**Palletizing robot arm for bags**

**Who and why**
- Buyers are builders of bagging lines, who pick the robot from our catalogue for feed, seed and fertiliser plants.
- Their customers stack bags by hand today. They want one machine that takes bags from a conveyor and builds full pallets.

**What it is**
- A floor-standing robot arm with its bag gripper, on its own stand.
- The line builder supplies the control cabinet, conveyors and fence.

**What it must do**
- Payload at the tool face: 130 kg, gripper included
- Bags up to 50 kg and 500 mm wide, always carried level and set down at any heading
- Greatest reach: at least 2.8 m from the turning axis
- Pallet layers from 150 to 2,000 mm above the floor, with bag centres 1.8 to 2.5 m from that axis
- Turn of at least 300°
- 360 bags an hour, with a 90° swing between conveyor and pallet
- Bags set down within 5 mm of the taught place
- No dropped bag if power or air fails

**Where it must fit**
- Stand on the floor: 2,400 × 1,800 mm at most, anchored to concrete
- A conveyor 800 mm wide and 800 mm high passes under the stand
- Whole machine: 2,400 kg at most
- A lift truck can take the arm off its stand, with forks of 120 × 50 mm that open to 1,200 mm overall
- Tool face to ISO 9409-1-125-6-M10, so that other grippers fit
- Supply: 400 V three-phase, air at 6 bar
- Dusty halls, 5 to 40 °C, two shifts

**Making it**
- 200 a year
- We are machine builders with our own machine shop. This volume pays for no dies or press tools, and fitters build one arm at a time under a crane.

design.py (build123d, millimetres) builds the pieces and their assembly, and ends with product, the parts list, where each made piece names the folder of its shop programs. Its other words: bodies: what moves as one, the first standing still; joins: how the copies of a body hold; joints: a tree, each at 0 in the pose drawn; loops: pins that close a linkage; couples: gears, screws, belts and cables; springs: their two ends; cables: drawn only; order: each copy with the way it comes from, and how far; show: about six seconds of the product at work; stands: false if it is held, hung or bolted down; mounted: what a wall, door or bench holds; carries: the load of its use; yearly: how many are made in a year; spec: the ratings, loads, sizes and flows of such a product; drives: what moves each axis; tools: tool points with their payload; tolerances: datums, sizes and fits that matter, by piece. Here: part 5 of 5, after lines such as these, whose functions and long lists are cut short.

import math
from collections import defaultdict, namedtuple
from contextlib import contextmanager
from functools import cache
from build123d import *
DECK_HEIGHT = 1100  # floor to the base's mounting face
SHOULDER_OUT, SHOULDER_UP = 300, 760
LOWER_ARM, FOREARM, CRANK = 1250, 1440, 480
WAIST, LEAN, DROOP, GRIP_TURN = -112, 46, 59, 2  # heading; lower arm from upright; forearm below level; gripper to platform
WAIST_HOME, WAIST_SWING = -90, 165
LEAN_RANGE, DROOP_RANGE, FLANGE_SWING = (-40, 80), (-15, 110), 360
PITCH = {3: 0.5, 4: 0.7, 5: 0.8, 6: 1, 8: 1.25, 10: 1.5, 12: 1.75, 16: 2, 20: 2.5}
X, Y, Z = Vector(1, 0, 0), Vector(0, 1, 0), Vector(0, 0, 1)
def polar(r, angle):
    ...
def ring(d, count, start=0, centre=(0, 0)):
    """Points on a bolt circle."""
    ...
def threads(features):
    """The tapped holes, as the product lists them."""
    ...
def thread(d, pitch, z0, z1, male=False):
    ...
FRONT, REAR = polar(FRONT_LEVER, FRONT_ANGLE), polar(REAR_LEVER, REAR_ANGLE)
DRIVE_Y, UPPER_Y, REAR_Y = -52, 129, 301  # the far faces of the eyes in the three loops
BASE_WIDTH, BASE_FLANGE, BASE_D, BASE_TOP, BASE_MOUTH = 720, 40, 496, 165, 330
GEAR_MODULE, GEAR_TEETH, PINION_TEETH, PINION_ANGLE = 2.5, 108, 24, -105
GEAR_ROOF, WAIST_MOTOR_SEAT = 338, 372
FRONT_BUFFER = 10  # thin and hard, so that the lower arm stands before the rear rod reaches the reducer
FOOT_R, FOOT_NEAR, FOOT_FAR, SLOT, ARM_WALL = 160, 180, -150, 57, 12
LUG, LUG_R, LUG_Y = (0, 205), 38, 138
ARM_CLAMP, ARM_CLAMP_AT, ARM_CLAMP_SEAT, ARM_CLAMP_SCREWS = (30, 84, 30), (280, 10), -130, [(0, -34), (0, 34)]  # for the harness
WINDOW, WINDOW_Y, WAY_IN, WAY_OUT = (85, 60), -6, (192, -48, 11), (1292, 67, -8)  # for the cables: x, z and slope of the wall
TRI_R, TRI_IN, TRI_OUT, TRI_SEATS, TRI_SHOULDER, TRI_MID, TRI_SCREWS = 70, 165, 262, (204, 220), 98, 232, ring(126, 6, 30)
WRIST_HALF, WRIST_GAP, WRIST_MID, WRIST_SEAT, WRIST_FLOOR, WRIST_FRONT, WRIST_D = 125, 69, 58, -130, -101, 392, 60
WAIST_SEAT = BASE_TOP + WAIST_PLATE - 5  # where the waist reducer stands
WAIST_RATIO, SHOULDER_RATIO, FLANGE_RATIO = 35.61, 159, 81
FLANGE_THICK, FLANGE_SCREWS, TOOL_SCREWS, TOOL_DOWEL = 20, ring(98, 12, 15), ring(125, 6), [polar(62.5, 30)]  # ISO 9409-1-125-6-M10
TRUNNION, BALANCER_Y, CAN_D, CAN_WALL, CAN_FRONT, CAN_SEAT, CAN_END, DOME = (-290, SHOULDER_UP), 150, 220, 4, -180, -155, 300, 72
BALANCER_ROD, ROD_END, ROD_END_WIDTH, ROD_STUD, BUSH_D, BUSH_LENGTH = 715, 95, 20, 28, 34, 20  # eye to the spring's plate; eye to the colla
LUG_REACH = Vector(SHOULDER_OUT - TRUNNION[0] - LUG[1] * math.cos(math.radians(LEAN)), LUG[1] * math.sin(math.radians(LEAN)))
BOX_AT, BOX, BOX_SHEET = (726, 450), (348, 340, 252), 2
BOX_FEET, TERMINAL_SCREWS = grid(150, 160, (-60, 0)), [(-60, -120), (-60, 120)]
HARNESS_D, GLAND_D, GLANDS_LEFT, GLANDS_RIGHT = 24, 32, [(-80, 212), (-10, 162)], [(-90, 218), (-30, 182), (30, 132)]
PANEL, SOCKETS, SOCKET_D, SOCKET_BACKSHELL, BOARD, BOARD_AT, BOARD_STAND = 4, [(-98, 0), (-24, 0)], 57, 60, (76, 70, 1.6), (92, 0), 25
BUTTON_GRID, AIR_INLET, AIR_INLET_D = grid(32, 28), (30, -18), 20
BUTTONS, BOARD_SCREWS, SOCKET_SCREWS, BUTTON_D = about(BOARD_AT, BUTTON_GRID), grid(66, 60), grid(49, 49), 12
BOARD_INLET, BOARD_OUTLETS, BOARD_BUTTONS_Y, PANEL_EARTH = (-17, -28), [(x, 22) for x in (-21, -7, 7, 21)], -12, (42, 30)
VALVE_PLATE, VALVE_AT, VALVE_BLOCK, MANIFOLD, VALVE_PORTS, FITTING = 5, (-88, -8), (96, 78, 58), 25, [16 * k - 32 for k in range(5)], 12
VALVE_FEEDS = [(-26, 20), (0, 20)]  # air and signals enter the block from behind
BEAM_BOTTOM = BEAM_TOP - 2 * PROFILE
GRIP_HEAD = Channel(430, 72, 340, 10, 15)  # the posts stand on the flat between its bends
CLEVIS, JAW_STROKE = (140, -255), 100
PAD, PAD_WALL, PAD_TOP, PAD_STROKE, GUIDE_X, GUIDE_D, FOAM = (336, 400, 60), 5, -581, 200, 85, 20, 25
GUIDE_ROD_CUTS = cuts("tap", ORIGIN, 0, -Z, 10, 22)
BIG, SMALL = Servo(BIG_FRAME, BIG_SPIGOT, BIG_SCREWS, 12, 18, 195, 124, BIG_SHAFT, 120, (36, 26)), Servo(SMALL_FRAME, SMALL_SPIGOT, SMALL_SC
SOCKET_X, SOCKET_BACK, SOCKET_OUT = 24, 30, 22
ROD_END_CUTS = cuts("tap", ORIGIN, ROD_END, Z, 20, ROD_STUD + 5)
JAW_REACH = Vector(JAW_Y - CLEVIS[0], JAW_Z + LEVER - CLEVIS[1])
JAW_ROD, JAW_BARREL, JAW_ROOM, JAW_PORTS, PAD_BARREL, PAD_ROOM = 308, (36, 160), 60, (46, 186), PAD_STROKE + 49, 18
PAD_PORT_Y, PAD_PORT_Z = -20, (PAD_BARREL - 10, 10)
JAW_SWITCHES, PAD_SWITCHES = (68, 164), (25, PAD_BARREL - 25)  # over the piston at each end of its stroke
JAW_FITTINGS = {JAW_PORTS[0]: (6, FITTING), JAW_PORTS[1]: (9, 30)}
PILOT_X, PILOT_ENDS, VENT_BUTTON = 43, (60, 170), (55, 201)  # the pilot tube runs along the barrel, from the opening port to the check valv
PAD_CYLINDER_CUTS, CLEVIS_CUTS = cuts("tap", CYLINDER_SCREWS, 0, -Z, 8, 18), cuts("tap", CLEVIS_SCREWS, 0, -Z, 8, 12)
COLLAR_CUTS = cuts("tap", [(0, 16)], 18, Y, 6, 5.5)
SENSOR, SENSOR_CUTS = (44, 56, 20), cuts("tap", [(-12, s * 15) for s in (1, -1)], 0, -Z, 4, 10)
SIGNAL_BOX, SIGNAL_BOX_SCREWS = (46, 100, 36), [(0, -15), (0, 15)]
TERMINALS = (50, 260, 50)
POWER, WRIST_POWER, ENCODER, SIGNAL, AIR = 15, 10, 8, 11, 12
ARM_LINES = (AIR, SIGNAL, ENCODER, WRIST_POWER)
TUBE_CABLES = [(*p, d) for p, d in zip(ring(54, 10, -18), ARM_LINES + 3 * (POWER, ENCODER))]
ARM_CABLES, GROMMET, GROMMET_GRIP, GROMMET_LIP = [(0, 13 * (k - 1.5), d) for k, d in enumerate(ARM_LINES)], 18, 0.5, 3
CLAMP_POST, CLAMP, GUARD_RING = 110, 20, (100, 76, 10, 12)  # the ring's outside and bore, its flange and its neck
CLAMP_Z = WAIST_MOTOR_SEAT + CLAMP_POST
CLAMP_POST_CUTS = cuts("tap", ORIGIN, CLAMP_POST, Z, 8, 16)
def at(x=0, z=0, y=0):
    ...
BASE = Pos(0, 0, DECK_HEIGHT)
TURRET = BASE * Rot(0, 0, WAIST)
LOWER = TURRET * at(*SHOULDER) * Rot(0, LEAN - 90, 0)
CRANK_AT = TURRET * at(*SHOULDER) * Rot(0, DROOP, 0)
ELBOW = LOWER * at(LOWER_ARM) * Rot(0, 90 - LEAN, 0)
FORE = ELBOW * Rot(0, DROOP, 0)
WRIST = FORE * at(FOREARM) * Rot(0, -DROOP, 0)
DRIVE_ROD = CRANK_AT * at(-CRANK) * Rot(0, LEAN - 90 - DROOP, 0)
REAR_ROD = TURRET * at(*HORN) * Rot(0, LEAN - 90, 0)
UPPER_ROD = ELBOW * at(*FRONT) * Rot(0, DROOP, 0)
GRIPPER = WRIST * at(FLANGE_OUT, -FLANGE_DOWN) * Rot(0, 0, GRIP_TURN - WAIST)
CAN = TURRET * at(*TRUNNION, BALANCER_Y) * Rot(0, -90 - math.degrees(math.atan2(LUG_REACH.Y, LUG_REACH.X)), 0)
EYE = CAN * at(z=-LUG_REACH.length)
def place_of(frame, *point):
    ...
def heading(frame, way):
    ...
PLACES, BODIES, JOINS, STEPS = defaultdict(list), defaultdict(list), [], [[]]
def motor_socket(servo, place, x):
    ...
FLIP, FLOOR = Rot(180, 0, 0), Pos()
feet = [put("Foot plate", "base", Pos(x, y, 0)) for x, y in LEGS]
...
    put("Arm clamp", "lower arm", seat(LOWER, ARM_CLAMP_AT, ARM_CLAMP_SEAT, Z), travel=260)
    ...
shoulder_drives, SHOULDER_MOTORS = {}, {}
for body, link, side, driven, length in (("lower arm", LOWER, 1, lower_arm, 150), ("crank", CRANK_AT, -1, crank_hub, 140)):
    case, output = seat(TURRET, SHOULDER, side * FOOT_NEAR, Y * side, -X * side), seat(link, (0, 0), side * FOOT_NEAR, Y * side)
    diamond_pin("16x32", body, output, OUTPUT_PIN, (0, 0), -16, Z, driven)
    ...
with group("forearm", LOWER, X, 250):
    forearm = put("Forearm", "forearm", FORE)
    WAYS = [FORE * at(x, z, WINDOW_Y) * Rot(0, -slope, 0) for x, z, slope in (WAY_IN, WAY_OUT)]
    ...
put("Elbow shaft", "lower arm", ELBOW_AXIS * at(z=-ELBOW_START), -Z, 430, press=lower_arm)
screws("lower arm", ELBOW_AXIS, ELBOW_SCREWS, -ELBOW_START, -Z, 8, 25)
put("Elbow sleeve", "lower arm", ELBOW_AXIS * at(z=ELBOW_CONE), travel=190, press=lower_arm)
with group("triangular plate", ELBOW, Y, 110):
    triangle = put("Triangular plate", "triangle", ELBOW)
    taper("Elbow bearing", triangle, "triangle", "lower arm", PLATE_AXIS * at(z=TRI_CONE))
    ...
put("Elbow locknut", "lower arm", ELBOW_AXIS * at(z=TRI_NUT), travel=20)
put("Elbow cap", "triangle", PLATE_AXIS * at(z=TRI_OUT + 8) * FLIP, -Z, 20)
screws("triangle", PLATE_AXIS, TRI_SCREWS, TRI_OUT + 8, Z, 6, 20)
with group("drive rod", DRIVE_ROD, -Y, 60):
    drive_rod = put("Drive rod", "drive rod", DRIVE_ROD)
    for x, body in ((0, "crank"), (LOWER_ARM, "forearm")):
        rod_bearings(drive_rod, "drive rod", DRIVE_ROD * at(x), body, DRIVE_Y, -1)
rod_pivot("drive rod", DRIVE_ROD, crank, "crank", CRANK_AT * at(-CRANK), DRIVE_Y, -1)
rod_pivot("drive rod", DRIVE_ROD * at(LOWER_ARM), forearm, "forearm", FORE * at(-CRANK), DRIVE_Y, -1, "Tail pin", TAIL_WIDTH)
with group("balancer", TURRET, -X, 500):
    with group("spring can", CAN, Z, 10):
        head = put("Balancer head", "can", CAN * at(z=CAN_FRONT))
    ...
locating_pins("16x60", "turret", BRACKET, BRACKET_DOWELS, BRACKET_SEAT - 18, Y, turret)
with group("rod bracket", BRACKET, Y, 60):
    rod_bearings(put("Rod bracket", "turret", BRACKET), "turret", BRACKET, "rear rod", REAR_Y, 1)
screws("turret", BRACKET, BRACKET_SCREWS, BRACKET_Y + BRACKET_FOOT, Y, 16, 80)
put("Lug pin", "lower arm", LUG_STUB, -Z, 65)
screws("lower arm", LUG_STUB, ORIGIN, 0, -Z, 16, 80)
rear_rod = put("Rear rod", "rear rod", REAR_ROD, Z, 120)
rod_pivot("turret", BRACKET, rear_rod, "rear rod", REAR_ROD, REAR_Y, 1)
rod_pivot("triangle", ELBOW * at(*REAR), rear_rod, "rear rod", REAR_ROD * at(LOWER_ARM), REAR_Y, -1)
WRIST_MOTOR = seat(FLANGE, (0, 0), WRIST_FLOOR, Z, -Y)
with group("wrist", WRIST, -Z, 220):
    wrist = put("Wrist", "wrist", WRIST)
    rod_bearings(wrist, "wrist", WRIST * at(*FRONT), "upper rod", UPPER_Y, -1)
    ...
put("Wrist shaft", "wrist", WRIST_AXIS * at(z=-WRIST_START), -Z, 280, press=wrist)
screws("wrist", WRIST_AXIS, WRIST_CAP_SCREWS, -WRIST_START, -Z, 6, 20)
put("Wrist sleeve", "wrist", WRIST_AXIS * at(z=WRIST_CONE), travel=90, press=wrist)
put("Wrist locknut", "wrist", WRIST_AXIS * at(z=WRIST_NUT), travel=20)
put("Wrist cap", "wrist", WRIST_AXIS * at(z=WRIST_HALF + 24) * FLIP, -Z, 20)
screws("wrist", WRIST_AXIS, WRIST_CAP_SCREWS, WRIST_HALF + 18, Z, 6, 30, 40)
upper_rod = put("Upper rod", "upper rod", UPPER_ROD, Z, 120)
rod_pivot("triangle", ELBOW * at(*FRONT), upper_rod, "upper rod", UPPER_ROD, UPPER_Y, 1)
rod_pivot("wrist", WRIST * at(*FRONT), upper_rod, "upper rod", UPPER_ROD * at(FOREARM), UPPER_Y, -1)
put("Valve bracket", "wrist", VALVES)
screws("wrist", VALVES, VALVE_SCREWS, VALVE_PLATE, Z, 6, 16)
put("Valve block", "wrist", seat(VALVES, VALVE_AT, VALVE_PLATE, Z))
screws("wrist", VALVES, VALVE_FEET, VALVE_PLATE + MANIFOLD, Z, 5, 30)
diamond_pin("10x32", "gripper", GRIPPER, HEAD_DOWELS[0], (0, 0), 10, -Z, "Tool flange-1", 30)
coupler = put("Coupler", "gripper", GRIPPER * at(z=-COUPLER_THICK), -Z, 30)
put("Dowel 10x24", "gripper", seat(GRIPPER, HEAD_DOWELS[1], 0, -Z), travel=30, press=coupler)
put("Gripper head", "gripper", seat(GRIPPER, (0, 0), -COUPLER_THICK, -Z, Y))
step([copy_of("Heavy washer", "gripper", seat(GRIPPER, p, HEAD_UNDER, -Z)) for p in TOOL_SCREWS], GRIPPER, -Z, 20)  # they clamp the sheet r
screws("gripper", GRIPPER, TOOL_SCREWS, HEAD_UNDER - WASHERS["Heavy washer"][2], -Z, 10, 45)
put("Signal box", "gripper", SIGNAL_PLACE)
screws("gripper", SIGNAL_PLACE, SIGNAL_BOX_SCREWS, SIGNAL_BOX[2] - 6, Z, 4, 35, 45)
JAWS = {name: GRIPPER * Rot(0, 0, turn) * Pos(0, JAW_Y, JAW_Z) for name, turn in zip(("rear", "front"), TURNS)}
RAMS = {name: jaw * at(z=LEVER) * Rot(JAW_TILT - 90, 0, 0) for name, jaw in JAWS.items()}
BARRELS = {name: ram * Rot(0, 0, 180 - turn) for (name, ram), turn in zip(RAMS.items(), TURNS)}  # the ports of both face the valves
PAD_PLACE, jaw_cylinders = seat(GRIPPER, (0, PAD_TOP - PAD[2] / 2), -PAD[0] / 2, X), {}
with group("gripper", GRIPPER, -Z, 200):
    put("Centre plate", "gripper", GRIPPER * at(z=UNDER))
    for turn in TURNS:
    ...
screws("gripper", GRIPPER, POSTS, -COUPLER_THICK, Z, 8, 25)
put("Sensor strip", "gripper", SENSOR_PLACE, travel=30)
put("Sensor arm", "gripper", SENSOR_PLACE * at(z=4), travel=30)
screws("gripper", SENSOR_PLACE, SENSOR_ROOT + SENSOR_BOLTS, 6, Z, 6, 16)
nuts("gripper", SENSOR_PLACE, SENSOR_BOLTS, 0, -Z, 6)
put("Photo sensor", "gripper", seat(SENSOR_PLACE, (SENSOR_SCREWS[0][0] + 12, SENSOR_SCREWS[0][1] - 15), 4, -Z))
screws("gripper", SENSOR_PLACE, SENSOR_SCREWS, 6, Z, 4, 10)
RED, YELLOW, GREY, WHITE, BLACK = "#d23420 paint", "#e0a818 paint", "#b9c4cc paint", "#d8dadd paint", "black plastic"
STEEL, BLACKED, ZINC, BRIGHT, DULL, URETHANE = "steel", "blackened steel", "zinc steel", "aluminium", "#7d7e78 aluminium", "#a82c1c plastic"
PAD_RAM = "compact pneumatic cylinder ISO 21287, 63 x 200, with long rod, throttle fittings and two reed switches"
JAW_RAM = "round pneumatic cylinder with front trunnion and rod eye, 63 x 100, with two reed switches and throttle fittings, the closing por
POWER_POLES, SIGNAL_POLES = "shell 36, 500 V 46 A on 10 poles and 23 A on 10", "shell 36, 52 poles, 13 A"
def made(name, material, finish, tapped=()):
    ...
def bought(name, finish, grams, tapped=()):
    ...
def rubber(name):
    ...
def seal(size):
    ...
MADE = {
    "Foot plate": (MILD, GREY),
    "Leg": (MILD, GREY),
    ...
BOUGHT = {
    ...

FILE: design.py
    "Rod bearing outer ring": bought("tapered roller bearing 32008, 40x68x19", STEEL, 100),
    "Rod bearing inner ring": bought("tapered roller bearing 32008, 40x68x19", STEEL, 170),
    "Elbow bearing outer ring": bought("tapered roller bearing 32014, 70x110x25", STEEL, 300),
    "Elbow bearing inner ring": bought("tapered roller bearing 32014, 70x110x25", STEEL, 540),
    "Wrist bearing outer ring": bought("tapered roller bearing 32010, 50x80x20", STEEL, 130),
    "Wrist bearing inner ring": bought("tapered roller bearing 32010, 50x80x20", STEEL, 240),
    "Gear bearing outer ring": bought("ball bearing 61824, 120x150x16", STEEL, 320),
    "Gear bearing inner ring": bought("ball bearing 61824, 120x150x16", STEEL, 320),
    "Crank bearing outer ring": bought("sealed ball bearing 61932-2RS, 160x220x28", STEEL, 1350),
    "Crank bearing inner ring": bought("sealed ball bearing 61932-2RS, 160x220x28", STEEL, 1350),
    "Rod seal": seal("48x68x10"),
    "Elbow seal": seal("80x110x10"),
    "Wrist seal": seal("60x80x8"),
    "Waist seal": seal("100x120x12"),
    "Wiper": rubber("rod wiper 30x40x7"),
    "Box seal": {"bought": "EPDM sponge edge seal 4x3, from the roll", "material": "foam", "finish": "black rubber"},
    "Main motor O-ring": {"bought": "ORING 120x3"},
    "Wrist motor O-ring": {"bought": "ORING 114x3"},
    "Waist O-ring": {"bought": "ORING 416x4"},
    "Carrier O-ring": {"bought": "ORING 200x4"},
    "Carrier outer O-ring": {"bought": "ORING 276x4"},
    "Output O-ring": {"bought": "ORING 160x3"},
    "Output outer O-ring": {"bought": "ORING 222x3"},
    "Adapter O-ring": {"bought": "ORING 236x3"},
    "Wrist O-ring": {"bought": "ORING 142x3"},
    "Rod locknut": bought("self-locking shaft nut KM7, M35x1.5", STEEL, 70, thread(35, 1.5, 0, 8)),
    "Elbow locknut": bought("self-locking shaft nut KM13, M65x2", STEEL, 200, thread(65, 2, 0, 12)),
    "Wrist locknut": bought("self-locking shaft nut KM9, M45x1.5", STEEL, 120, thread(45, 1.5, 0, 10)),
    "Bush": bought("PTFE-lined plain bush 30x34x20", "bronze", 30),
    "Rod end": bought("rod end with spherical plain bearing, bore 30, M20", STEEL, 800, threads(ROD_END_CUTS)),
    "Buffer": bought("polyurethane buffer 50x35 with M10 stud", URETHANE, 110, thread(10, 1.5, 0, 12, True)),
    "Front buffer": bought(f"polyurethane buffer 50x{FRONT_BUFFER}, 95 Shore A, with M10 stud", URETHANE, 55, thread(10, 1.5, 0, 12, True)),
    "Arm buffer": bought("black polyurethane buffer 50x35 with M10 stud", BLACK, 110, thread(10, 1.5, 0, 12, True)),
    "Stop sleeve": {**bought("polyurethane buffer sleeve 44x70x40", URETHANE, 110), "material": "TPU"},
    "Bonded seal": bought("bonded sealing washer 16.7x24x1.5", ZINC, 2),
    "Conical washer": bought("hardened conical washer for socket screws, 17x24x2", BLACKED, 3),
    "Wide washer": bought("wide washer ISO 7093 8.4x24x2", ZINC, 6),
    "Heavy washer": bought("heavy washer DIN 7349 10.5x25x4", ZINC, 13),
    "Spring pin": bought("slotted spring pin ISO 8752 8x45", BLACKED, 10),
    "Diamond pin 10x32": bought("hardened and ground diamond locating pin 10x32, s6 shank 10 long", STEEL, 14),
    "Diamond pin 12x24": bought("hardened and ground diamond locating pin 12x24, s6 shank 12 long", STEEL, 16),
    "Diamond pin 16x28": bought("hardened and ground diamond locating pin 16x28, s6 shank 12 long", STEEL, 33),
    "Diamond pin 16x32": bought("hardened and ground diamond locating pin 16x32, s6 shank 16 long", STEEL, 39),
    "Diamond pin 16x60": bought("hardened and ground diamond locating pin 16x60, s6 shank 18 long", STEEL, 66),
    "Clevis pin": bought("hardened clevis pin 12x45 with groove", ZINC, 45),
    "Clevis clip": {"bought": "DIN6799 9"},
    "Tube grommet": {"bought": "polyurethane guard ring for a bore of 88", "material": "TPU", "finish": BLACK},
    "Arm grommet": {**rubber("split cable grommet for a window 85x60, four lines"), "finish": "#a82c1c rubber"},
    "Clamp post": bought("hexagon spacer M8x110, stud and thread", ZINC, 125, thread(8, PITCH[8], -12, 0, True) + threads(CLAMP_POST_CUTS)),
    "Arm clamp": bought("split polyamide cable clamp with rubber inserts, four lines", BLACK, 70),
    "Earth lug": bought("toothed earth ring terminal M6, 4 mm2", "brass", 2),
    "Light pipe": {**bought("ribbed press-in light pipe 3x27", "clear", 0.3), "material": "PC"},
    "Grease plug": bought("screw plug M10 with sealing ring", ZINC, 9, thread(10, 1.5, 0, 8, True)),
    "Drain plug": bought("headless taper screw plug M10", ZINC, 4, thread(10, 1.5, -8, 0, True)),
    "Gland": bought("cable gland M32", BLACK, 35, thread(GLAND_D, 1.5, 0, 10, True)),
    "Gland nut": bought("gland locknut M32", BLACK, 5, thread(GLAND_D, 1.5, 0, 5)),
    "Terminal block": bought("terminal strip, 13 ways of 57 A 800 V and 52 double-deck ways of 24 A", "grey plastic", 620),
    "Power socket": bought(f"keyed flange socket with cable clamp, {POWER_POLES}", "nickel", 380, thread(SOCKET_D, 1.5, 24, 10, True)),
    "Power harness plug": bought(f"keyed cable plug, {POWER_POLES}", BLACK, 420, thread(SOCKET_D, 1.5, 0, 14)),
    "Signal socket": bought(f"keyed flange socket with cable clamp, {SIGNAL_POLES}", "nickel", 340, thread(SOCKET_D, 1.5, 24, 10, True)),
    "Signal harness plug": bought(f"keyed cable plug, {SIGNAL_POLES}", BLACK, 380, thread(SOCKET_D, 1.5, 0, 14)),
    "Air inlet": bought("bulkhead hose coupling M20, 10 bar", "nickel", 70, thread(AIR_INLET_D, 1.5, 0, 24, True)),
    "Air inlet nut": bought("panel nut M20x1.5", "nickel", 10, thread(AIR_INLET_D, 1.5, 0, 5)),
    "Brake button": bought("momentary push button, 12 mm, IP65, 24 V 3 A", "nickel", 9, thread(BUTTON_D, 0.75, 0, 18, True)),
    "Button nut": bought("panel nut M12x0.75", "nickel", 3, thread(BUTTON_D, 0.75, 0, 3)),
    "Board spacer": bought("hexagon spacer M3x25", "brass", 4, thread(3, 0.5, 0, BOARD_STAND)),
    "Valve block": bought("manifold with inlet check valve, three bistable 5/2 solenoid valves, 24 V 3 W, 10 bar, and a regulator under the third", BLACK, 750),
    "Signal box": bought("sensor distribution box, 24 V", "white plastic", 140),
    "Photo sensor": bought("diffuse photoelectric sensor, 24 V 40 mA", BLACK, 60, threads(SENSOR_CUTS)),
    "Pad cylinder": bought(PAD_RAM, DULL, 1900, threads(PAD_CYLINDER_CUTS)),
    "Pad piston": bought(PAD_RAM, "chrome", 620, threads(GUIDE_ROD_CUTS)),
    "Jaw cylinder": bought(JAW_RAM, BRIGHT, 1200),
    "Jaw piston": bought(JAW_RAM, "chrome", 800),
    "Clevis": bought("clevis foot for a rod eye, pin 12", DULL, 110, threads(CLEVIS_CUTS)),
    "Linear bush": bought("flanged linear ball bush LMF20", STEEL, 180),
    "Pillow block": bought("pillow block bearing KP005, bore 25", DULL, 170),
    "Pillow block ring": bought("pillow block bearing KP005, bore 25", STEEL, 110, threads(COLLAR_CUTS)),
    "Beam cap": bought("end cap for 40x80 profile", BLACK, 14),
    "Set screw M6x6": {"bought": "ISO4026 M6x6"},
}
STANDARDS = {"Screw": "ISO4762", "Nut": "ISO4032", "Nyloc": "ISO7040", "Dowel": "ISO2338"}
FASTENERS = {name: {"bought": f"{STANDARDS[kind]} {size}"} for name in PLACES for kind, _, size in [name.partition(" ")] if kind in STANDARDS}
# The screws that stand on the arm's outside are painted with it
for finish, sizes in ((RED, ("M5x16", "M6x20", "M6x30", "M8x30", "M8x65", "M12x40", "M12x45", "M16x35", "M16x45", "M16x55", "M16x80", "M20x60")), (YELLOW, ("M16x70",))):
    for size in sizes:
        FASTENERS[f"Screw {size}"]["finish"] = finish


# ---------------------------------------------------------------- Joints
def joint(name, on, moves, frame, axis, limits=None, kind="hinge", **more):
    return {"name": name, "type": kind, "on": on, "moves": moves, "at": place_of(frame, 0, 0, 0), "axis": heading(frame, axis), **({"range": limits} if limits else {}), **more}


def loop(first, second, frame, axis=Y):
    return {"between": [first, second], "at": place_of(frame, 0, 0, 0), "axis": heading(frame, axis)}


def from_pose(limits, pose):
    return [limit - pose for limit in limits]


def balancer_length(lean):
    return math.hypot(SHOULDER_OUT - TRUNNION[0] - LUG[1] * math.cos(math.radians(lean)), LUG[1] * math.sin(math.radians(lean)))


JAW_SHUT = round(JAW_ROD - JAW_ROOM - JAW_REACH.length, 1)
DRIVE_PIVOT, UPPER_PIVOT, REAR_PIVOT = at(y=DRIVE_Y), at(y=UPPER_Y), at(y=REAR_Y)
# The ranges are the controller's, which also keeps 30 to 150 degrees between the arms, short of their buffers; the cell's fence guards the moving links
JOINTS = [
    joint("waist", "base", "turret", TURRET * at(z=WAIST_SEAT + 50), Z, from_pose((WAIST_HOME - WAIST_SWING, WAIST_HOME + WAIST_SWING), WAIST)),
    joint("shoulder", "turret", "lower arm", LOWER * at(y=FOOT_NEAR + 60), Y, from_pose(LEAN_RANGE, LEAN), after={"crank": 20 - DROOP}),
    joint("crank", "turret", "crank", CRANK_AT * at(y=-FOOT_NEAR - 60), Y, from_pose(DROOP_RANGE, DROOP), after={"shoulder": 48 - LEAN}),
    joint("elbow", "lower arm", "forearm", FORE, Y),
    joint("drive rod", "crank", "drive rod", DRIVE_ROD * DRIVE_PIVOT, Y),
    joint("triangle", "lower arm", "triangle", ELBOW * at(y=TRI_MID), Y),
    joint("rear rod", "turret", "rear rod", REAR_ROD * REAR_PIVOT, Y),
    joint("wrist", "forearm", "wrist", WRIST, Y),
    joint("upper rod", "triangle", "upper rod", UPPER_ROD * UPPER_PIVOT, Y),
    joint("flange", "wrist", "gripper", GRIPPER * at(z=FLANGE_THICK + 30), Z, [-FLANGE_SWING, FLANGE_SWING]),
    joint("trunnion", "turret", "can", CAN, Y),
    joint("spring rod", "can", "spring rod", CAN * at(z=CAN_FRONT + 19), -Z, from_pose((math.floor(balancer_length(0)) - 1, math.ceil(balancer_length(LEAN_RANGE[1]))), round(LUG_REACH.length)), "slide"),
    joint("centre gear", "turret", "centre gear", TURRET * at(z=GEAR_ROOF), Z),
    joint("waist rotor", "turret", "waist rotor", WAIST_MOTOR, Z),
    joint("lower arm rotor", "turret", "lower arm rotor", SHOULDER_MOTORS[1], Z),
    joint("crank rotor", "turret", "crank rotor", SHOULDER_MOTORS[-1], -Z),
    joint("wrist rotor", "wrist", "wrist rotor", WRIST_MOTOR, Z),
    joint("pad", "gripper", "pad", GRIPPER * at(z=BEAM_BOTTOM), Z, [0, PAD_STROKE], "slide"),
    *[j for name, jaw in JAWS.items() for j in (
        joint(f"{name} jaw", "gripper", f"{name} jaw", jaw, X),
        joint(f"{name} rod eye", "gripper", f"{name} piston", RAMS[name] * at(z=-JAW_REACH.length), X),
        joint(f"{name} cylinder", f"{name} piston", f"{name} cylinder", RAMS[name], Z, [JAW_SHUT - JAW_STROKE, JAW_SHUT], "slide", after={"pad": PAD_STROKE}))],
]
LOOPS = [loop("drive rod", "forearm", FORE * at(-CRANK) * DRIVE_PIVOT), loop("rear rod", "triangle", ELBOW * at(*REAR) * REAR_PIVOT), loop("upper rod", "wrist", WRIST * at(*FRONT) * UPPER_PIVOT),
         loop("spring rod", "lower arm", EYE), *[loop(f"{name} cylinder", f"{name} jaw", ram, X) for name, ram in RAMS.items()]]
WAIST_STAGE = GEAR_TEETH / PINION_TEETH
COUPLES = [
    {"follows": "centre gear", "drive": "waist", "ratio": WAIST_RATIO, "between": [waist_reducer[2], waist_reducer[0]], "unit": True},
    {"follows": "waist rotor", "drive": "centre gear", "ratio": -WAIST_STAGE, "between": [waist_pinion, centre_gear]},
    *[{"follows": f"{body} rotor", "drive": axis, "ratio": SHOULDER_RATIO, "between": list(shoulder_drives[body][1:]), "unit": True} for body, axis in (("lower arm", "shoulder"), ("crank", "crank"))],
    {"follows": "wrist rotor", "drive": "flange", "ratio": FLANGE_RATIO, "between": [wrist_gear, wrist_reducer[1]], "unit": True},
]


def servo_drive(axis, parts, torque, ratio, reducer):
    """The motor's torque at 85% efficiency, or the reducer's rating if that is less; both bear two and a half times as much to speed up."""
    rated = min(round(0.85 * torque * ratio), reducer)
    return {"joint": axis, "by": parts, "rated": rated, "peak": round(2.5 * rated), "speed": round(3000 * 6 / ratio), "brake": True}


def air_drive(axis, parts, pressure, rod):
    """A cylinder of 63 bore, with so many bar on its rod's side."""
    force = round(0.1 * pressure * math.pi * (63**2 - rod**2) / 4)
    return {"joint": axis, "by": parts, "rated": force, "peak": force, "speed": 300}


DRIVES = [servo_drive("waist", waist_motor, 35, WAIST_RATIO * WAIST_STAGE, 3136), servo_drive("shoulder", shoulder_drives["lower arm"][0], 35, SHOULDER_RATIO, 4900),
          servo_drive("crank", shoulder_drives["crank"][0], 35, SHOULDER_RATIO, 4900), servo_drive("flange", wrist_motor, 8.3, FLANGE_RATIO, 784),
          air_drive("pad", pad_cylinder, 1.5, 16), *[air_drive(f"{name} cylinder", parts, 6, 20) for name, parts in jaw_cylinders.items()]]


# ---------------------------------------------------------------- Cables and hoses
def along(body, frame, *points):
    """Stations of a cable on one body; a point may be followed by the cable's direction there."""
    return [[body, place_of(frame, *p[:3]), *([heading(frame, p[3])] if len(p) > 3 else [])] for p in points]


def cable(d, finish, *runs):
    return {"d": d, "finish": finish, "through": [station for run in runs for station in run]}


def shifted(points, x=0, y=0, z=0):
    return [(p[0] + x, p[1] + y, p[2] + z, *p[3:]) for p in points]


def plug_end(body, servo, place, x, angled, clock):
    tip = (0, 42, 72, -Y) if angled else (0, 0, 88, -Z)
    return along(body, motor_socket(servo, place, x) * Rot(0, 0, clock), tip)


def up_the_tube(start, k):
    """From the connector plate, in a slack bow through the base, and loose up the hollow waist to the turret's clamp."""
    x, y, _ = TUBE_CABLES[k]
    a, b, _ = place_of(Rot(0, 0, WAIST), x, y, 0)
    return (along("base", PANEL_PLACE, (*start, -Z)) + along("base", BASE, (a, b + 110, b + 42, -Y), (a, b, BASE_TOP - 20, Z))
            + along("turret", TURRET, (x, y, CLAMP_Z, Z), (x, y, CLAMP_Z + CLAMP, Z)))


def to_a_motor(start, k, angle, *way):
    """Up the tube, in an arch from the clamp toward that side, and on through the turret."""
    (x, y, _), (a, b) = TUBE_CABLES[k], polar(ARCH, angle)
    return up_the_tube(start, k) + along("turret", TURRET, (x + a, y + b, CLAMP_Z + CLAMP + ARCH, Vector(a, b) / ARCH), *way)


def through_the_arm(k):
    """Through the shoulder's axis to the lower arm's clamp, in waves that are the elbow's slack, and along the forearm from grommet to grommet."""
    y, (x, middle), (length, _, height) = ARM_CABLES[k][1], ARM_CLAMP_AT, ARM_CLAMP
    clamp = [(x + side * length / 2, middle, ARM_CLAMP_SEAT + height / 2, X) for side in (-1, 1)]
    waves = [(x + length / 2 + WAVE * n, middle - 3 * n, 8 if n % 2 else -108, X) for n in range(1, 6)]
    way_in, way_out = (along("forearm", way, (0, y, -GROMMET, Z), (0, y, GROMMET, Z)) for way in WAYS)
    return (along("turret", TURRET, (150, 30 + y, 690)) + along("lower arm", LOWER, *shifted([(0, 30, 0), *clamp, *waves], y=y))
            + way_in + along("forearm", FORE, *[(x, WINDOW_Y + y, z, X) for x, z in ((330, 80), (1220, -10))]) + way_out)


def coil(start, end, turns=10, r=20):
    """A coiled tube between two points under the tool flange; its upper half stays with the wrist."""
    axis = Plane(start, z_dir=Vector(end) - Vector(start))
    count, length = 5 * turns, math.dist(start, end)
    points = [tuple(axis.from_local_coords((*polar(r, 72 * k), length * k / count))) for k in range(count + 1)]
    return along("wrist", GRIPPER, *points[: count // 2]) + along("gripper", GRIPPER, *points[count // 2 :])


RUBBER, TUBING, LEAD, GREEN = "black rubber", "#d8202c plastic", "#6a6e72 plastic", "#8aa832 plastic"
ARCH, WAVE = 56, 115
POWER_ENDS, SIGNAL_ENDS = ([(*p, PANEL - SOCKET_BACKSHELL) for p in ring(28, count, 45, socket)] for count, socket in zip((4, 5), SOCKETS))
NEAR_WAY = [(-110, 140, 510), (-145, 205, 440), (-125, 280, 380), (-20, 350, 348), (120, 435, 372), (255, 512, 450)]
FAR_WAY = [(80, -125, 558, -Y), (80, -235, 558), (115, -330, 550), (205, -440, 490)]
OVER_MOTOR = [(95, 25, 135), (180, 62, 100, X), (214, 31, 92, -Y), (170, 0, 88, -X)]  # a loop of 410, of which the wrist's pivot takes up 300 at most
PAST_MOTOR = [(80, -45, 150), (115, -85, 70), (110, -145, -10), (125, -155, -100), (205, -155, -110), (280, -140, -30)]
FEED_ENDS = [(WRIST_FRONT - FITTING, VALVE_AT[0] + y, VALVE_AT[1] + z, X) for y, z in VALVE_FEEDS]
# Only the sockets and the turret's clamp grip the harness: it twists over 700 mm, by 240 degrees a metre at most, and its lines are rated for 360
ARM_HARNESS = [
    cable(AIR, RUBBER, up_the_tube((*AIR_INLET, PANEL - 24), 0), through_the_arm(0), along("wrist", WRIST, *shifted(PAST_MOTOR, y=-14), FEED_ENDS[0])),
    cable(SIGNAL, RUBBER, up_the_tube(SIGNAL_ENDS[0], 1), through_the_arm(1), along("wrist", WRIST, *PAST_MOTOR, FEED_ENDS[1])),
    *[cable(ARM_LINES[k], RUBBER, up_the_tube(start, k), through_the_arm(k), along("wrist", WRIST, *shifted(OVER_MOTOR, y=-x)), plug_end("wrist", SMALL, WRIST_MOTOR, x, True, 0))
      for k, start, x in ((2, SIGNAL_ENDS[1], SOCKET_X), (3, POWER_ENDS[2], -SOCKET_X))],
    cable(POWER, RUBBER, to_a_motor(POWER_ENDS[1], 4, 125, *NEAR_WAY), plug_end("turret", BIG, SHOULDER_MOTORS[1], -SOCKET_X, False, 180)),
    cable(ENCODER, RUBBER, to_a_motor(SIGNAL_ENDS[2], 5, 125, *shifted(NEAR_WAY[:3], x=-12, y=-8), (-70, 350, 400), (110, 360, 480), (250, 408, 560)), plug_end("turret", BIG, SHOULDER_MOTORS[1], SOCKET_X, True, 180)),
    cable(POWER, RUBBER, to_a_motor(POWER_ENDS[0], 6, 200, (-132, -46, 495, -Z), (-180, -90, 430)), plug_end("turret", BIG, WAIST_MOTOR, -SOCKET_X, True, 180)),
    cable(ENCODER, RUBBER, to_a_motor(SIGNAL_ENDS[3], 7, 205, (-118, -60, 495, -Z), (-150, -72, 410), (-205, -145, 420)), plug_end("turret", BIG, WAIST_MOTOR, SOCKET_X, True, 180)),
    cable(POWER, RUBBER, to_a_motor(POWER_ENDS[3], 8, -35, *FAR_WAY), plug_end("turret", BIG, SHOULDER_MOTORS[-1], -SOCKET_X, False, 180)),
    cable(ENCODER, RUBBER, to_a_motor(SIGNAL_ENDS[4], 9, -20, *shifted(FAR_WAY[:3], x=10, z=16), (260, -365, 560), (320, -420, 574)), plug_end("turret", BIG, SHOULDER_MOTORS[-1], SOCKET_X, True, 180)),
]
PANEL_LEADS = [
    cable(2.5, LEAD, along("base", PANEL_PLACE, (x, y, PANEL - 18, -Z), (x, 2 * y, -20), (x, 2.8 * y, -27, -Z), (x, 1.6 * y, -46), (BOARD_AT[0] + column, BOARD_BUTTONS_Y, -BOARD_STAND - BOARD[2] - 1, Z)))
    for (x, y), (column, _) in zip(sorted(BUTTONS), BOARD_OUTLETS)] + [
    cable(4, LEAD, along("base", PANEL_PLACE, (*socket, PANEL - SOCKET_BACKSHELL, -Z), (socket[0] + 35, y, -90 - 5 * k), (BOARD_AT[0] + x, y, -BOARD_STAND - BOARD[2] - 1, Z)))
    for k, (socket, (x, y)) in enumerate([(SOCKETS[1], BOARD_INLET), *[(SOCKETS[0], outlet) for outlet in BOARD_OUTLETS]])]
TERMINAL_PLACE = BOX_PLACE * Pos(TERMINAL_SCREWS[0][0], 0, BOX_SHEET)

EARTH_WIRES = [
    *[cable(4, GREEN, along("base", lug, (0, 0, 0, X)), along("base", TERMINAL_PLACE, (TERMINALS[0] / 2, y, 20, -X))) for lug, y in ((TRAY_LUG, -110), (HOOD_LUG, 110))],
    cable(4, GREEN, along("base", PANEL_LUG, (0, 0, 0, X)), along("base", PANEL_PLACE, (0, 34, -25), (-45, 32, -65), (-82, 12, -82), (*SOCKETS[0], PANEL - SOCKET_BACKSHELL, Z))),
    cable(4, GREEN, along("base", BASE_LUG, (0, 0, 0, X)), along("base", BASE, (-135, 366, 166), (-138, 405, 135), (-165, 455, 35)), along("base", DECK_LUG, (0, 0, 0, -X))),
]
HARNESS = [cable(HARNESS_D, RUBBER, along("base", TERMINAL_PLACE, (0, y, TERMINALS[2], Z)), along("base", BOX_PLACE, (-BOX[0] / 2 + 10, y, z, -X), (-BOX[0] / 2 - 24, y, z, -X)),
                 along("base", BASE, (360, 470 + 80 * k, 198 - 28 * k), (195 - 65 * k, 570 + 50 * k, 135, -X)), along("base", PANEL_PLACE, (*socket, PANEL + 100, -Z)))
           for k, ((y, z), socket) in enumerate(zip(GLANDS_LEFT, SOCKETS))]
FEEDS = [cable(HARNESS_D, RUBBER, along("base", TERMINAL_PLACE, (TERMINALS[0] / 2, y / 2, 24, X)), along("base", BOX_PLACE, (BOX[0] / 2 - 10, y, z, X), (BOX[0] / 2 + 24, y, z, X)),
               along("base", BASE, (out, BOX_AT[1] + y + 90, z * 0.62), (1000, 620 + 30 * k, 20), (860, 715 + 26 * k, 16), (120 - 40 * k, 715 + 26 * k, -30),
                     (-85 - 26 * k, 720, -260), (-125 - 26 * k, 720, -565), (-200 - 30 * k, 730, -900), (-330 - 30 * k, 800, HARNESS_D / 2 - DECK_HEIGHT)))
         for k, ((y, z), out) in enumerate(zip(GLANDS_RIGHT, (1045, 1030, 1020)))]
AIR_SUPPLY = cable(16, "#8c2028 rubber", along("base", FLOOR, (-720, 800, 8), (-577, 800, 190), (-397, 800, 614), (-200, 790, 1040), (-70, 660, 1150)), along("base", PANEL_PLACE, (*AIR_INLET, PANEL + 26, -Z)))

# From the valve block to the gripper: each line is long enough to wind once round the wrist's reducer, either way, which takes 1.1 m at most
VALVE_SIDE, VALVE_X = VALVE_AT[0] - VALVE_BLOCK[0] / 2 - 14, WRIST_FRONT + VALVE_PLATE + 13
PAD_HOSE = cable(14, "#1f3f9c plastic", along("wrist", WRIST, (VALVE_X, VALVE_SIDE, -34, -Y)), along("wrist", GRIPPER, (-300, -70, 155), (-390, -50, 25), (-470, 20, -180)),
                 along("gripper", GRIPPER, (-525, 140, -410), (-525, 300, -670), (-435, 470, -965), (-150, 600, -1140), (130, 640, -930), (120, 640, -500), (60, 560, -110), (-60, 330, -75), (-110, 200, -115), (-125, 60, -70),
                       (-37.5 - FITTING, PAD_PORT_Y, BEAM_BOTTOM + PAD_PORT_Z[0], X)))
TUBE_ENDS = [along("gripper", GRIPPER, (-120, side * (90 + z / 10), -120), (-85 - z / 12, side * 240, -120)) + along(f"{name} cylinder", BARRELS[name], (73 + reach, 12 * side, z - 15), (37 + reach, 0, z, -X))
             for name, side in (("front", -1), ("rear", 1)) for z, (_, reach) in JAW_FITTINGS.items()] + [
    along("gripper", GRIPPER, (-120, -50, -140), (-85, -42, -250), (-37.5 - FITTING, PAD_PORT_Y, BEAM_BOTTOM + PAD_PORT_Z[1], X))]
COILS = [((-245, -105, 150), (-255, -110, -110)), ((-215, -60, 150), (-130, -90, 15)), ((-190, -20, 150), (-135, -10, 15)), ((-235, -20, 150), (-150, 60, 15)), ((-185, -95, 150), (-135, -55, 15))]
AIR_TUBES = [cable(6, TUBING, along("wrist", WRIST, (VALVE_X, VALVE_AT[0] + VALVE_PORTS[k], VALVE_AT[1] - VALVE_BLOCK[1] / 2 - FITTING, -Z)), coil(*span), along("gripper", GRIPPER, *[(-200, span[1][1], 5)][: k > 0], (-215, span[1][1], -135 if k == 0 else -85)), end)
             for k, (span, end) in enumerate(zip(COILS, TUBE_ENDS))]
PILOT_TUBES = [cable(4, TUBING, along(f"{name} cylinder", barrel, *[(PILOT_X, 0, z, Z) for z in PILOT_ENDS])) for name, barrel in BARRELS.items()]
SIGNAL_Y = -(GRIP_HEAD.width + SIGNAL_BOX[2]) / 2  # the middle of the signal box
SIGNAL_LEADS = [
    cable(8, LEAD, along("wrist", WRIST, (VALVE_X, VALVE_SIDE, 18, -Y)), along("wrist", GRIPPER, (-285, -25, 150), (-330, 50, 50)),
          along("gripper", GRIPPER, (-385, 130, -85), (-350, 90, -170), (-255, -70, -200), (-165, -225, -175), (-40, -270, -75), (30, -265, -45), (99, SIGNAL_Y, -75, X))),
    cable(8, RUBBER, along("wrist", WRIST, (430, VALVE_AT[0] + VALVE_BLOCK[0] / 2, 15, Y)), along("wrist", GRIPPER, (-25, -185, 160)),
          along("gripper", GRIPPER, (105, -165, 27), (140, -50, 0), (120, 200, -5, Y), (162, 245, -15, X), (205, 200, -25, -Y), (205, 20, -15), (245, -45, -65), (315, -45, -98), (450, -45, -80), (550, -30, -35, X), (580, -24, -63, -Z), (552, -24, -91, -X))),
    cable(10, "#c9c6bd plastic", along("gripper", GRIPPER, (99, SIGNAL_Y, -30, -X), (-100, SIGNAL_Y, -62), (-255, -280, -170), (-325, -280, -300), (-290, -270, -420), (-170, -260, -495), (60, -245, -490), (205, -215, -400),
                                       (215, -110, -250), (165, -85, -175), (100, -45, -205), (42, PAD_PORT_Y, BEAM_BOTTOM + PAD_SWITCHES[0], -X))),
    cable(3, LEAD, along("gripper", GRIPPER, (42, PAD_PORT_Y, BEAM_BOTTOM + PAD_SWITCHES[1], X), (100, -70, -90), (122, -190, -135), (122, SIGNAL_Y - 8, -110, Z))),
    # The front cylinder's switch leads hang in a loop beside the beam, which takes up the jaw's swing
    *[cable(3, LEAD, along(f"{name} cylinder", BARRELS[name], (-40, 0, z, -X)), along("gripper", GRIPPER, *shifted(way, z=z / 12), (x, SIGNAL_Y + 12 - z / 8, -110, Z)))
      for name, x, way in (("front", 132, [(100, -350, -262), (112, -262, -238)]), ("rear", 112, [(110, 260, -170), (112, -150, -170)])) for z in JAW_SWITCHES],
]

# Supply, from the controller's cabinet through the junction box and the two sockets:
# - 400 V three-phase from four servo drivers, behind the cabinet's breaker: 17 A rated and 42 A for a second to each main motor, on poles of 46 A and terminals of 57 A; 5.4 A and 14 A to the wrist motor, on poles of 23 A
# - earth: a core in each power cable, and a screw of its own on tray, hood, connector plate, base and deck
# - 24 V 4 A for the four brakes (0.9 A each, the wrist's 0.5 A), through the brake board and the pair in each power cable: from the controller's brake outputs, or from a release button while the cabinet's key switch feeds the buttons
# - 5 V 0.2 A from each driver to its encoder, in that motor's encoder cable
# - 24 V 1 A for six valve coils, on 15 of the signal cable's 18 cores to the valve block; on from there in the grey lead to the signal box, and in the black one to the sensor
# - the signal socket's 52 poles take 24 of the encoders, these 18 and the buttons' 2
# - air at 6 bar through the inlet and the arm's hose to the valve block; in five red tubes to the cylinders, and in the blue hose from the regulator to the pad's; if air or current fails, or a jaw's tube bursts, the jaws stay shut
# The stop buttons are on the cabinet and the pendant; they drop the drivers' contactor and the brakes, whose coils the board quenches at 40 V.
CABLES = [*ARM_HARNESS, *PANEL_LEADS, *EARTH_WIRES, *HARNESS, *FEEDS, AIR_SUPPLY, PAD_HOSE, *AIR_TUBES, *PILOT_TUBES, *SIGNAL_LEADS]
OPEN, SHUT = ({f"{name} cylinder": stroke for name in JAWS} for stroke in (JAW_SHUT - JAW_STROKE, JAW_SHUT))
product = {
    "name": "Four-axis palletizing robot with bag gripper",
    "yearly": 200,
    "pieces": {**{name: made(name, *row) for name, row in MADE.items()}, **BOUGHT, **FASTENERS},
    "bodies": dict(BODIES),
    "joins": JOINS,
    "joints": JOINTS,
    "loops": LOOPS,
    "couples": COUPLES,
    "drives": DRIVES,
    "tools": [{"on": "Tool flange-1", "at": place_of(GRIPPER, 0, 0, 0), "payload_kg": 130}],  # gripper and bag together
    "springs": [{"copy": "Balancer spring-1", "from": ["can", place_of(CAN, 0, 0, CAN_SEAT)], "to": ["spring rod", place_of(EYE, 0, 0, BALANCER_ROD)]}],
    "cables": CABLES,
    "order": STEPS[0],
    "show": [
        {"move": {"pad": PAD_STROKE}, "seconds": 0.7},
        {"move": SHUT, "seconds": 0.3},
        {"move": {"shoulder": -45, "crank": -45, "pad": PAD_STROKE - 30}, "seconds": 1},
        {"move": {"waist": 95, "flange": -90}, "seconds": 1.3},
        {"move": {"shoulder": 18, "crank": -8}, "seconds": 1},
        {"move": OPEN, "seconds": 0.4},
        {"move": {"shoulder": -30, "crank": -35}, "seconds": 0.8},
        {"move": {"waist": 0, "flange": 0, **dict.fromkeys(OPEN, 0)}, "seconds": 1.2},
        {"move": {"shoulder": 0, "crank": 0, "pad": 0}, "seconds": 0.8},
    ],
    "tolerances": {"together": [["Crank", "Crank hub"]]},
    "stands": False,
    "mounted": feet,
    "carries": [{"on": [f"Tine-{k + 1}" for k in range(len(PLACES["Tine"]))], "newtons": 490}],  # a bag of 50 kg
    "spec": {"grams": 2_000_000, "volts": 400, "mates": [["Tool flange-1", "PCD 125"]]},
}
